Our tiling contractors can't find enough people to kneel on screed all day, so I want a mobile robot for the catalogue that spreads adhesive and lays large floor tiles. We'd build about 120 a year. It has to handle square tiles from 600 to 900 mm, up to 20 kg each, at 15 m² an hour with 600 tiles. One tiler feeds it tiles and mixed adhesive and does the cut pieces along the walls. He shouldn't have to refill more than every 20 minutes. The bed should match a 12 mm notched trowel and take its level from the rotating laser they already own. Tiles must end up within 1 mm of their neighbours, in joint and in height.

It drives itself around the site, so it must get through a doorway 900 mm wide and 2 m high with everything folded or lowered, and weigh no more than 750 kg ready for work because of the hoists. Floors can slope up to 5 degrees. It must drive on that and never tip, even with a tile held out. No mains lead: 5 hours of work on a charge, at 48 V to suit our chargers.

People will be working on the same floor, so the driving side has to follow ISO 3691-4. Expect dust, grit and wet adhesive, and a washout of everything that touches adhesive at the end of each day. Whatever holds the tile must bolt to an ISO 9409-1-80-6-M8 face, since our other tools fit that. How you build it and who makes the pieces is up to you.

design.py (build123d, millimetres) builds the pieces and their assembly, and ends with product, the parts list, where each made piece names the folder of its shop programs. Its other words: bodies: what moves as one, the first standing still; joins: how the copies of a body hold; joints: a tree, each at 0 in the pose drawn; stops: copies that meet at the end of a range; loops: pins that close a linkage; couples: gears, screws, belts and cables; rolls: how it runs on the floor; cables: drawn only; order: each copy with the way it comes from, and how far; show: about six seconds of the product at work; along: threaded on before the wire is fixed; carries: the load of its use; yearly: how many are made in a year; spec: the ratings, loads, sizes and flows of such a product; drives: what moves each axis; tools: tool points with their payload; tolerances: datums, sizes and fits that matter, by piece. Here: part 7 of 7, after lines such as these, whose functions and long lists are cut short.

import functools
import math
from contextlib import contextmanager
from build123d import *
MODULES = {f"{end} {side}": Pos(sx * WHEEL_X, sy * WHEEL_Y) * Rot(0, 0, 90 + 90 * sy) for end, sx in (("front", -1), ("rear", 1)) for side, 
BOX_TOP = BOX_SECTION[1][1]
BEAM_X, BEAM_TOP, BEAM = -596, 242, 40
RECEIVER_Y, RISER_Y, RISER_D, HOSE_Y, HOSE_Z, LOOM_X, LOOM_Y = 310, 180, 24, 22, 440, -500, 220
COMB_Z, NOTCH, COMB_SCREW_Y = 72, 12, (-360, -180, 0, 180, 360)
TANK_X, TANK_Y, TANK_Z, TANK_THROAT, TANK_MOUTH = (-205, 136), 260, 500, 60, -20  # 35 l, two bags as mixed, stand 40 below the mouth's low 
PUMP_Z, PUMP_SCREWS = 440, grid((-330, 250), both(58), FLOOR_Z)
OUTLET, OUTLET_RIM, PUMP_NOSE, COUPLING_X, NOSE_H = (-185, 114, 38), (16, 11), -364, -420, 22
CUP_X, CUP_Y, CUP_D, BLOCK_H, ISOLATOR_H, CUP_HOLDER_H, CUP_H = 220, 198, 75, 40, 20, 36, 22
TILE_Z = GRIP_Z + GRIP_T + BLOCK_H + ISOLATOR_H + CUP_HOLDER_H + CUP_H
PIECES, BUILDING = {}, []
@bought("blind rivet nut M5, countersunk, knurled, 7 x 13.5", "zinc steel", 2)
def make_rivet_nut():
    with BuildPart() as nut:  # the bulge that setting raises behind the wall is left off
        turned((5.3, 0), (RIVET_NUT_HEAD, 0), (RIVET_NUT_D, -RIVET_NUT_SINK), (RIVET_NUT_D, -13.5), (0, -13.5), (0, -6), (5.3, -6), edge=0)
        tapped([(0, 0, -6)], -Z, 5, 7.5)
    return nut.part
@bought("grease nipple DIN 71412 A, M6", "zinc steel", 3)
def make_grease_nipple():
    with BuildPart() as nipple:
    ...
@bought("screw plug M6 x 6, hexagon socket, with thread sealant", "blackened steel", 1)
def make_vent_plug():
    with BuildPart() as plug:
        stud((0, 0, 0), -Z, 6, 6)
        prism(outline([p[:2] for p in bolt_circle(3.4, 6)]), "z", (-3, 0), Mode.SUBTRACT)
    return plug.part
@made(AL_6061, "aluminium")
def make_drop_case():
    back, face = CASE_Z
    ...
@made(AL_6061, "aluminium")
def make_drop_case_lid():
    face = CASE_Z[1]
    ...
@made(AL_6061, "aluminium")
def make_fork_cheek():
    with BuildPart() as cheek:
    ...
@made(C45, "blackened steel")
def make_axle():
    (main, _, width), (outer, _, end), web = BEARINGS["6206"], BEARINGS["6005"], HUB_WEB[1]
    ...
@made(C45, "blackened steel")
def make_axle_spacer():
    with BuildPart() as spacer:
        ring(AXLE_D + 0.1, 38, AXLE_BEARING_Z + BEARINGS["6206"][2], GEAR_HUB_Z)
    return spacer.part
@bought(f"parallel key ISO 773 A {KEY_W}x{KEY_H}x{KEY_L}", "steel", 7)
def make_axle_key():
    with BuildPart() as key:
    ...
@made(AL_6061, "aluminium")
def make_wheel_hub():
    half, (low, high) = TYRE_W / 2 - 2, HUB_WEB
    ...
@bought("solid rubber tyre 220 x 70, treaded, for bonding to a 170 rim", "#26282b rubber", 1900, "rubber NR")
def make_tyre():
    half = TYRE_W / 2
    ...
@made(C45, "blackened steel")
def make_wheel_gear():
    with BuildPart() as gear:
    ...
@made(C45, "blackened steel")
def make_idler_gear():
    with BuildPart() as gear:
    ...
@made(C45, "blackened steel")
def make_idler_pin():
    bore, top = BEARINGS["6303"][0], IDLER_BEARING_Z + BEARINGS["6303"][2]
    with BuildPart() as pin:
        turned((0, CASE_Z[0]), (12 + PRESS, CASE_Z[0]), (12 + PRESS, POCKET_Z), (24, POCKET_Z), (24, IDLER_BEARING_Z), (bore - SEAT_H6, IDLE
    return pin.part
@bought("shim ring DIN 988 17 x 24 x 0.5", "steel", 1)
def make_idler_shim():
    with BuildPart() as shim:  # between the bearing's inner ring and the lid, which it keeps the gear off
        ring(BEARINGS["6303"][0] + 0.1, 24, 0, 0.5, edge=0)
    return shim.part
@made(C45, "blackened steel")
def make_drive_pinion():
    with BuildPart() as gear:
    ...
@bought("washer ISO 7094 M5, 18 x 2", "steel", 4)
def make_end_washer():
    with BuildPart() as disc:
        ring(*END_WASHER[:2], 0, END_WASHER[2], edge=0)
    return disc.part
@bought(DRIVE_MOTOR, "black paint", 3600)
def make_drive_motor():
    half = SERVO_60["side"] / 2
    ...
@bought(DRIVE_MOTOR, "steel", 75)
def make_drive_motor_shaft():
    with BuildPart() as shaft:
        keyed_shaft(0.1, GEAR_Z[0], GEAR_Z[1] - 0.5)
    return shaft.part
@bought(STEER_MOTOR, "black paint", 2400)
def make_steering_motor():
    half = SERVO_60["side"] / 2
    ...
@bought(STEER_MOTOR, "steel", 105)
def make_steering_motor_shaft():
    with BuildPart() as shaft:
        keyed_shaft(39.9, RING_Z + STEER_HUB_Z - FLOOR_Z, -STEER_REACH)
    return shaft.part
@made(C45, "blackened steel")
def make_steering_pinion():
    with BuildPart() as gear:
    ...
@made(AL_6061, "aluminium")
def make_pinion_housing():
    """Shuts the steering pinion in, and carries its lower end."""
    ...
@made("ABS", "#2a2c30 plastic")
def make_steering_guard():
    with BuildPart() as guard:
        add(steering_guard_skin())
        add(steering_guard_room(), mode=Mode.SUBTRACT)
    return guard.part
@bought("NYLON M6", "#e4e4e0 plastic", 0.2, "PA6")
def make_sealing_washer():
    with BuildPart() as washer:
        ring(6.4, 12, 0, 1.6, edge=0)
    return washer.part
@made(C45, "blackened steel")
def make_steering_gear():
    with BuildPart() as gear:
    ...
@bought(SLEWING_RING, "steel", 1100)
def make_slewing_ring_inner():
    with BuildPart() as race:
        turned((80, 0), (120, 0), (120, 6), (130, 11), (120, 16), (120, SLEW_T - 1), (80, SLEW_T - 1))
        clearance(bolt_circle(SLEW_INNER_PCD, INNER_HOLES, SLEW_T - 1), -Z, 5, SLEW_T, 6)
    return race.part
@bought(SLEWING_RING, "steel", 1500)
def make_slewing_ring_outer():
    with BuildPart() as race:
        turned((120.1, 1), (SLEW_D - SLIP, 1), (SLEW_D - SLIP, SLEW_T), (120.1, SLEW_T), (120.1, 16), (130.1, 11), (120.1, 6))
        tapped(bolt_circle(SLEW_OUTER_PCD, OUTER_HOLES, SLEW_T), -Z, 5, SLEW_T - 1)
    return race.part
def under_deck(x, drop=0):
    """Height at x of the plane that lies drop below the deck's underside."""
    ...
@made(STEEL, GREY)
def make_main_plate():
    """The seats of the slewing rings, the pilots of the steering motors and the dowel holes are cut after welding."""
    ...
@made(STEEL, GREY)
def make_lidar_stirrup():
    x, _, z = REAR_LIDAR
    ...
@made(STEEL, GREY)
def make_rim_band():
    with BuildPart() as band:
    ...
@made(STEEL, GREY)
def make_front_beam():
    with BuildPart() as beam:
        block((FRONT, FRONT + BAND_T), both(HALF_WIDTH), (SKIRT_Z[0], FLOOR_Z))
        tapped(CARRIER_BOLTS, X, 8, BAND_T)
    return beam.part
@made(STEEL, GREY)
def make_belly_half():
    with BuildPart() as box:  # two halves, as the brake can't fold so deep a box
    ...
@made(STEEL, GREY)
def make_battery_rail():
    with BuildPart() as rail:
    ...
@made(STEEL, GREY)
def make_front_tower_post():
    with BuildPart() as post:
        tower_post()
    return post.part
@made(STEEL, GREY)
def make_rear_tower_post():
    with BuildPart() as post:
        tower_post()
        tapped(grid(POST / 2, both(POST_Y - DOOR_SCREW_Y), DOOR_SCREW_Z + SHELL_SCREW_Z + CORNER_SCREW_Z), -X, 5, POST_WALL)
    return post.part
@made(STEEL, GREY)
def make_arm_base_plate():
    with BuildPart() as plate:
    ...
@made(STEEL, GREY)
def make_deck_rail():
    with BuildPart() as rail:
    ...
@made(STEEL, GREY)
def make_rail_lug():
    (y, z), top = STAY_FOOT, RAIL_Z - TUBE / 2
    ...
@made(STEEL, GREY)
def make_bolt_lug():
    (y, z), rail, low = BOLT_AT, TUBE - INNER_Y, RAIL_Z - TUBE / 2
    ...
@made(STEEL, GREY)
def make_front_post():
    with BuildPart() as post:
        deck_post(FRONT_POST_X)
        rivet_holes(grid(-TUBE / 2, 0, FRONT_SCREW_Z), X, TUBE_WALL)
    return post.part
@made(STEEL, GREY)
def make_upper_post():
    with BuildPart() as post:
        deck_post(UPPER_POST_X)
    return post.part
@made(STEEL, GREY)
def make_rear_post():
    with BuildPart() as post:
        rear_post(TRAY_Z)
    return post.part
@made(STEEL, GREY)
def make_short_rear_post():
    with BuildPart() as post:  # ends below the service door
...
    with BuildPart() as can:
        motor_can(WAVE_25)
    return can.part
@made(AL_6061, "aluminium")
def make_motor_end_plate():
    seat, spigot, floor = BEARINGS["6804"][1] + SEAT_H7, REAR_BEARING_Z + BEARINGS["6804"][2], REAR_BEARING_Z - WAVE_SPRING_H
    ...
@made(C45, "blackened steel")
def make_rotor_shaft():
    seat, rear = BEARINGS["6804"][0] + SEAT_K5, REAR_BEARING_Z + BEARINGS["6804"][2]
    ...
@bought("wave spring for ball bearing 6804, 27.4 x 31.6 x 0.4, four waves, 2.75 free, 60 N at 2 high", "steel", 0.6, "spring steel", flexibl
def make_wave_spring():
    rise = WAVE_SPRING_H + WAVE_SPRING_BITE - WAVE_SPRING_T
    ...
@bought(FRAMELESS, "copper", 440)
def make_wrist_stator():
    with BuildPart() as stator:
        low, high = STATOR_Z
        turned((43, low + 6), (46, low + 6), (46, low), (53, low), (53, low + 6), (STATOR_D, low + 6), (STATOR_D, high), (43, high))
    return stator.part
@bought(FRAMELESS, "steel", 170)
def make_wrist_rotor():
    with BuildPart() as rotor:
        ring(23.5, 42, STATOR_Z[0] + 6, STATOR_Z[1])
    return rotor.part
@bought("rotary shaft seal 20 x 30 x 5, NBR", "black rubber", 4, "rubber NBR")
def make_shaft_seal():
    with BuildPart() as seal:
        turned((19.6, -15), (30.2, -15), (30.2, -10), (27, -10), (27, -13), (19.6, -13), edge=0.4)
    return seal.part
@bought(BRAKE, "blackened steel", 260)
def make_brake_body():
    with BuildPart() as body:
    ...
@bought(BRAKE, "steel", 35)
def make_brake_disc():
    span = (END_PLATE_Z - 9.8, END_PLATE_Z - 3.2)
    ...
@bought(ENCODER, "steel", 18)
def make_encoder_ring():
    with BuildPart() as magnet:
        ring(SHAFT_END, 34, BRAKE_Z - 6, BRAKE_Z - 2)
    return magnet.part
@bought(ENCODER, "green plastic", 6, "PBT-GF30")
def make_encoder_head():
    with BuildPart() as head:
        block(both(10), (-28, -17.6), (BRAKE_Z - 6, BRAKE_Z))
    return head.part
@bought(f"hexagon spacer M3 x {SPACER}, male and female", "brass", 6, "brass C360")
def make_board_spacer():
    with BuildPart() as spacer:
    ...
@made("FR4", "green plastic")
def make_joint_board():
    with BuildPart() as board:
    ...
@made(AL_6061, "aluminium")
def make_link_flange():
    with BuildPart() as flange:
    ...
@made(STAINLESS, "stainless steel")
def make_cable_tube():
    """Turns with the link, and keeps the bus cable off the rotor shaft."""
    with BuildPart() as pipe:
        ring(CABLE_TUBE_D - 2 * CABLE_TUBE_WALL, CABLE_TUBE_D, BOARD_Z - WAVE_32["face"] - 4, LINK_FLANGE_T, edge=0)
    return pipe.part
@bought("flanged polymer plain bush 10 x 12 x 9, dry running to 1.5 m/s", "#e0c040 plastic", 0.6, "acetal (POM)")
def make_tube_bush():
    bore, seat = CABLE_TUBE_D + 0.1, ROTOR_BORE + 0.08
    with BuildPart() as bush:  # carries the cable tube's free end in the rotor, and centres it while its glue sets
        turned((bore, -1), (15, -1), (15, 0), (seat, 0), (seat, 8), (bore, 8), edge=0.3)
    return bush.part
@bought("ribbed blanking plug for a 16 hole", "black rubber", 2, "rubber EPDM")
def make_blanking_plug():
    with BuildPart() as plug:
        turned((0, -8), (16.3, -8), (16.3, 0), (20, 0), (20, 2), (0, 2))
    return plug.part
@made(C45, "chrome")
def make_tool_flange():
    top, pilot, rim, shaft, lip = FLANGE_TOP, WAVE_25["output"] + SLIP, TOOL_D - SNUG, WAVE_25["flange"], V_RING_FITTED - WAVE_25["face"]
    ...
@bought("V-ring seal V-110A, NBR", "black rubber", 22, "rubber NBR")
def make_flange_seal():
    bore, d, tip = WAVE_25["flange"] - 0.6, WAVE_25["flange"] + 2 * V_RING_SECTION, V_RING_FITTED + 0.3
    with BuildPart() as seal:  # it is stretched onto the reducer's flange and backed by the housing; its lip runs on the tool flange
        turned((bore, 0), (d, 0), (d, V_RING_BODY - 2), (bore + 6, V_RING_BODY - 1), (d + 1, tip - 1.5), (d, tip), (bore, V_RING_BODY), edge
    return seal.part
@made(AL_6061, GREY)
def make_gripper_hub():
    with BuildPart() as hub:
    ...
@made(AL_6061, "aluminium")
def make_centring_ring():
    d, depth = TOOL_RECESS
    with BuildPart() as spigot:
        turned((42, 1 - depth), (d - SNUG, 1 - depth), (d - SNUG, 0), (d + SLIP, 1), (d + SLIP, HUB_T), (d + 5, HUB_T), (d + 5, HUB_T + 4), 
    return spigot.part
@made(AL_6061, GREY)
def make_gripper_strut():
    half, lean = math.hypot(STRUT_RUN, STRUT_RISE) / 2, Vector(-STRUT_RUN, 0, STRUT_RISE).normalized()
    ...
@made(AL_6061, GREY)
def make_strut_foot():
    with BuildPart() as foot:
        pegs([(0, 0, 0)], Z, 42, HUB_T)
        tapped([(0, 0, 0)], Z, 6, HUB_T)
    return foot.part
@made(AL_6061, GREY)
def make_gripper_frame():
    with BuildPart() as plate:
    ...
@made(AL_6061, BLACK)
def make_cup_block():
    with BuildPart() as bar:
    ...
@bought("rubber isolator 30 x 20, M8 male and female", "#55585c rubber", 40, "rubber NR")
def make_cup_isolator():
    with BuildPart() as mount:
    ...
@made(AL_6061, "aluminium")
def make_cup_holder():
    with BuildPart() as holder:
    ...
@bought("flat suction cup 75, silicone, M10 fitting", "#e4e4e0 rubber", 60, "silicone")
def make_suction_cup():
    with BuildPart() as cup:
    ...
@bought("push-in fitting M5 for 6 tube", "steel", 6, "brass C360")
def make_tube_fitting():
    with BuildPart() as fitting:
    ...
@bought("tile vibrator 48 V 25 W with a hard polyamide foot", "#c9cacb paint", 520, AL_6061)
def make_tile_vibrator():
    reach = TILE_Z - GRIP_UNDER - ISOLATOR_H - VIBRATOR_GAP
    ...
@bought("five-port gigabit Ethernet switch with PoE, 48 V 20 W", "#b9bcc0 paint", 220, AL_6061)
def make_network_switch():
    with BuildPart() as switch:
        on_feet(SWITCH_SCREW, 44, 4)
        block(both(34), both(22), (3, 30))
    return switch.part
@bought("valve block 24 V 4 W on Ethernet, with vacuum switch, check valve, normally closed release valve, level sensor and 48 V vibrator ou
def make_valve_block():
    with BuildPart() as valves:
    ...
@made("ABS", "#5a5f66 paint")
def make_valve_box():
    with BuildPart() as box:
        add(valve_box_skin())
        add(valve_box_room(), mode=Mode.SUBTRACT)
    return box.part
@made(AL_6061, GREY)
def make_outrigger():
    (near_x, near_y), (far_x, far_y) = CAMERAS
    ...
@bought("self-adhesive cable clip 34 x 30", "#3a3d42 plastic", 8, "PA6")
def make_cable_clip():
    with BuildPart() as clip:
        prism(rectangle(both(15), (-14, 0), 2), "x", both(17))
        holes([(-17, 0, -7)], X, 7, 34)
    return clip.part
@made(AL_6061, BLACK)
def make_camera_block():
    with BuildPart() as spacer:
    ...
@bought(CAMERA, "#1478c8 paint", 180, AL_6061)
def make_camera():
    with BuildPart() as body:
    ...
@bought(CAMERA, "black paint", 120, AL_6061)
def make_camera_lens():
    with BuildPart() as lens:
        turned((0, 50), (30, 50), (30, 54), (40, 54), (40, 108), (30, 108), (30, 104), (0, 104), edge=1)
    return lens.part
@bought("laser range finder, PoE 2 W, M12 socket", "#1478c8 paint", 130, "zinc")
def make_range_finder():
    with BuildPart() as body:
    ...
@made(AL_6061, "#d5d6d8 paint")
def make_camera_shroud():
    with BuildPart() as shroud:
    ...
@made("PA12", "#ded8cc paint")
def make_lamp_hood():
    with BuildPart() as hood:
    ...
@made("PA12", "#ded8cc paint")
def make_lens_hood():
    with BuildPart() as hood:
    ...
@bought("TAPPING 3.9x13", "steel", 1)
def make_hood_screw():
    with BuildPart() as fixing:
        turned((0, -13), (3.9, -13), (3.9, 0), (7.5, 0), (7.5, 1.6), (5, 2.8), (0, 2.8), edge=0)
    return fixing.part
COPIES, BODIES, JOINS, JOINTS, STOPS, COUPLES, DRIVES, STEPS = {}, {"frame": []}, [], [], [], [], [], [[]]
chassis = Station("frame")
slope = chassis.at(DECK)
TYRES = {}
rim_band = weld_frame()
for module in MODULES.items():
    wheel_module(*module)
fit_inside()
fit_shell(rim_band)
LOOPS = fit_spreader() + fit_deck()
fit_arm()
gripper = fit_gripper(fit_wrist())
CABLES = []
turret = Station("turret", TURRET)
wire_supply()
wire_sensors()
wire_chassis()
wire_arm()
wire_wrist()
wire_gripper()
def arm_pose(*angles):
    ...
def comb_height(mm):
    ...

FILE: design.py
product = {
    "name": "Floor tile laying robot",
    "yearly": 120,
    "pieces": {name: PIECES[name] for name in COPIES},
    "bodies": BODIES,
    "joins": JOINS,
    "joints": JOINTS,
    "stops": STOPS,
    "loops": LOOPS,
    "couples": COUPLES,
    "drives": DRIVES,
    "rolls": {"along": [1, 0, 0], "wheels": [[f"{name} wheel", tyre] for name, tyre in TYRES.items()]},
    "tools": [{"on": "Gripper frame-1", "at": gripper.point(0, 0, TILE_Z), "payload_kg": 20}],
    "cables": CABLES,
    "order": STEPS[0],
    "show": [
        {"move": {**arm_pose(11.2, 5.3, -22.3, 29.2, 11.2, 3.7), **comb_height(2 - COMB_Z)}, "seconds": 1},  # cups onto a 600 tile that lies against foot rollers and stops, comb down
        {"move": {**arm_pose(10.1, 2.3, -15.9, 19.6, 10.5, 2.8), "roll": 200, "pump": 720}, "seconds": 0.6},  # lifts the tile square past the lip, and begins to back away
        {"move": {**arm_pose(5, 5, 10, 10, 6, 0), "roll": 600, "pump": 2160}, "seconds": 1},  # combs a bed of adhesive
        {"move": arm_pose(4.1, 27.9, 4.9, 59, 0, 0), "seconds": 0.9},
        {"move": arm_pose(4.1, 65.4, 20, 81.4, 0, 0), "seconds": 1.2},  # sets the tile in the bed
        {"move": {**arm_pose(16, 30, 15, 50, 0, 20), **comb_height(0)}, "seconds": 1},  # cameras over the next row
        {"move": {**arm_pose(0, 0, 0, 0, 0, 0), **{f"{name} steering": 90 for name in MODULES}}, "seconds": 1},  # wheels across, for the next row
    ],
    "tolerances": {"together": [["Turret table", "Shoulder wall"]]},  # their dowel holes are reamed as a pair
    "carries": [{"on": ["Deck-1"], "newtons": 200}],  # one tile
    "spec": {
        "grams": 640000,
        "size": [None, 800, None],
        "volts": 48,
        "flows": [
            {"of": "water", "bar": 0.1, "in": [TANK_MOUTH + 60, 0, under_deck(TANK_MOUTH, TANK_DROP) - 10], "out": [COUPLING_X + 4, HOSE_Y, PUMP_Z]},
            {"of": "water", "bar": 4, "in": [BEAM_X, RISER_Y, BEAM_TOP + 116], "out": [BEAM_X, RISER_Y, BOX_TOP - 2], "bore": 18},
            {"of": "air", "bar": 0.7, "in": gripper.point(CUP_X, CUP_Y, TILE_Z - CUP_H + 6), "out": gripper.point(CUP_X - 43, CUP_Y, TILE_Z - CUP_H - CUP_HOLDER_H + 22), "bore": 2},
        ],
    },
}
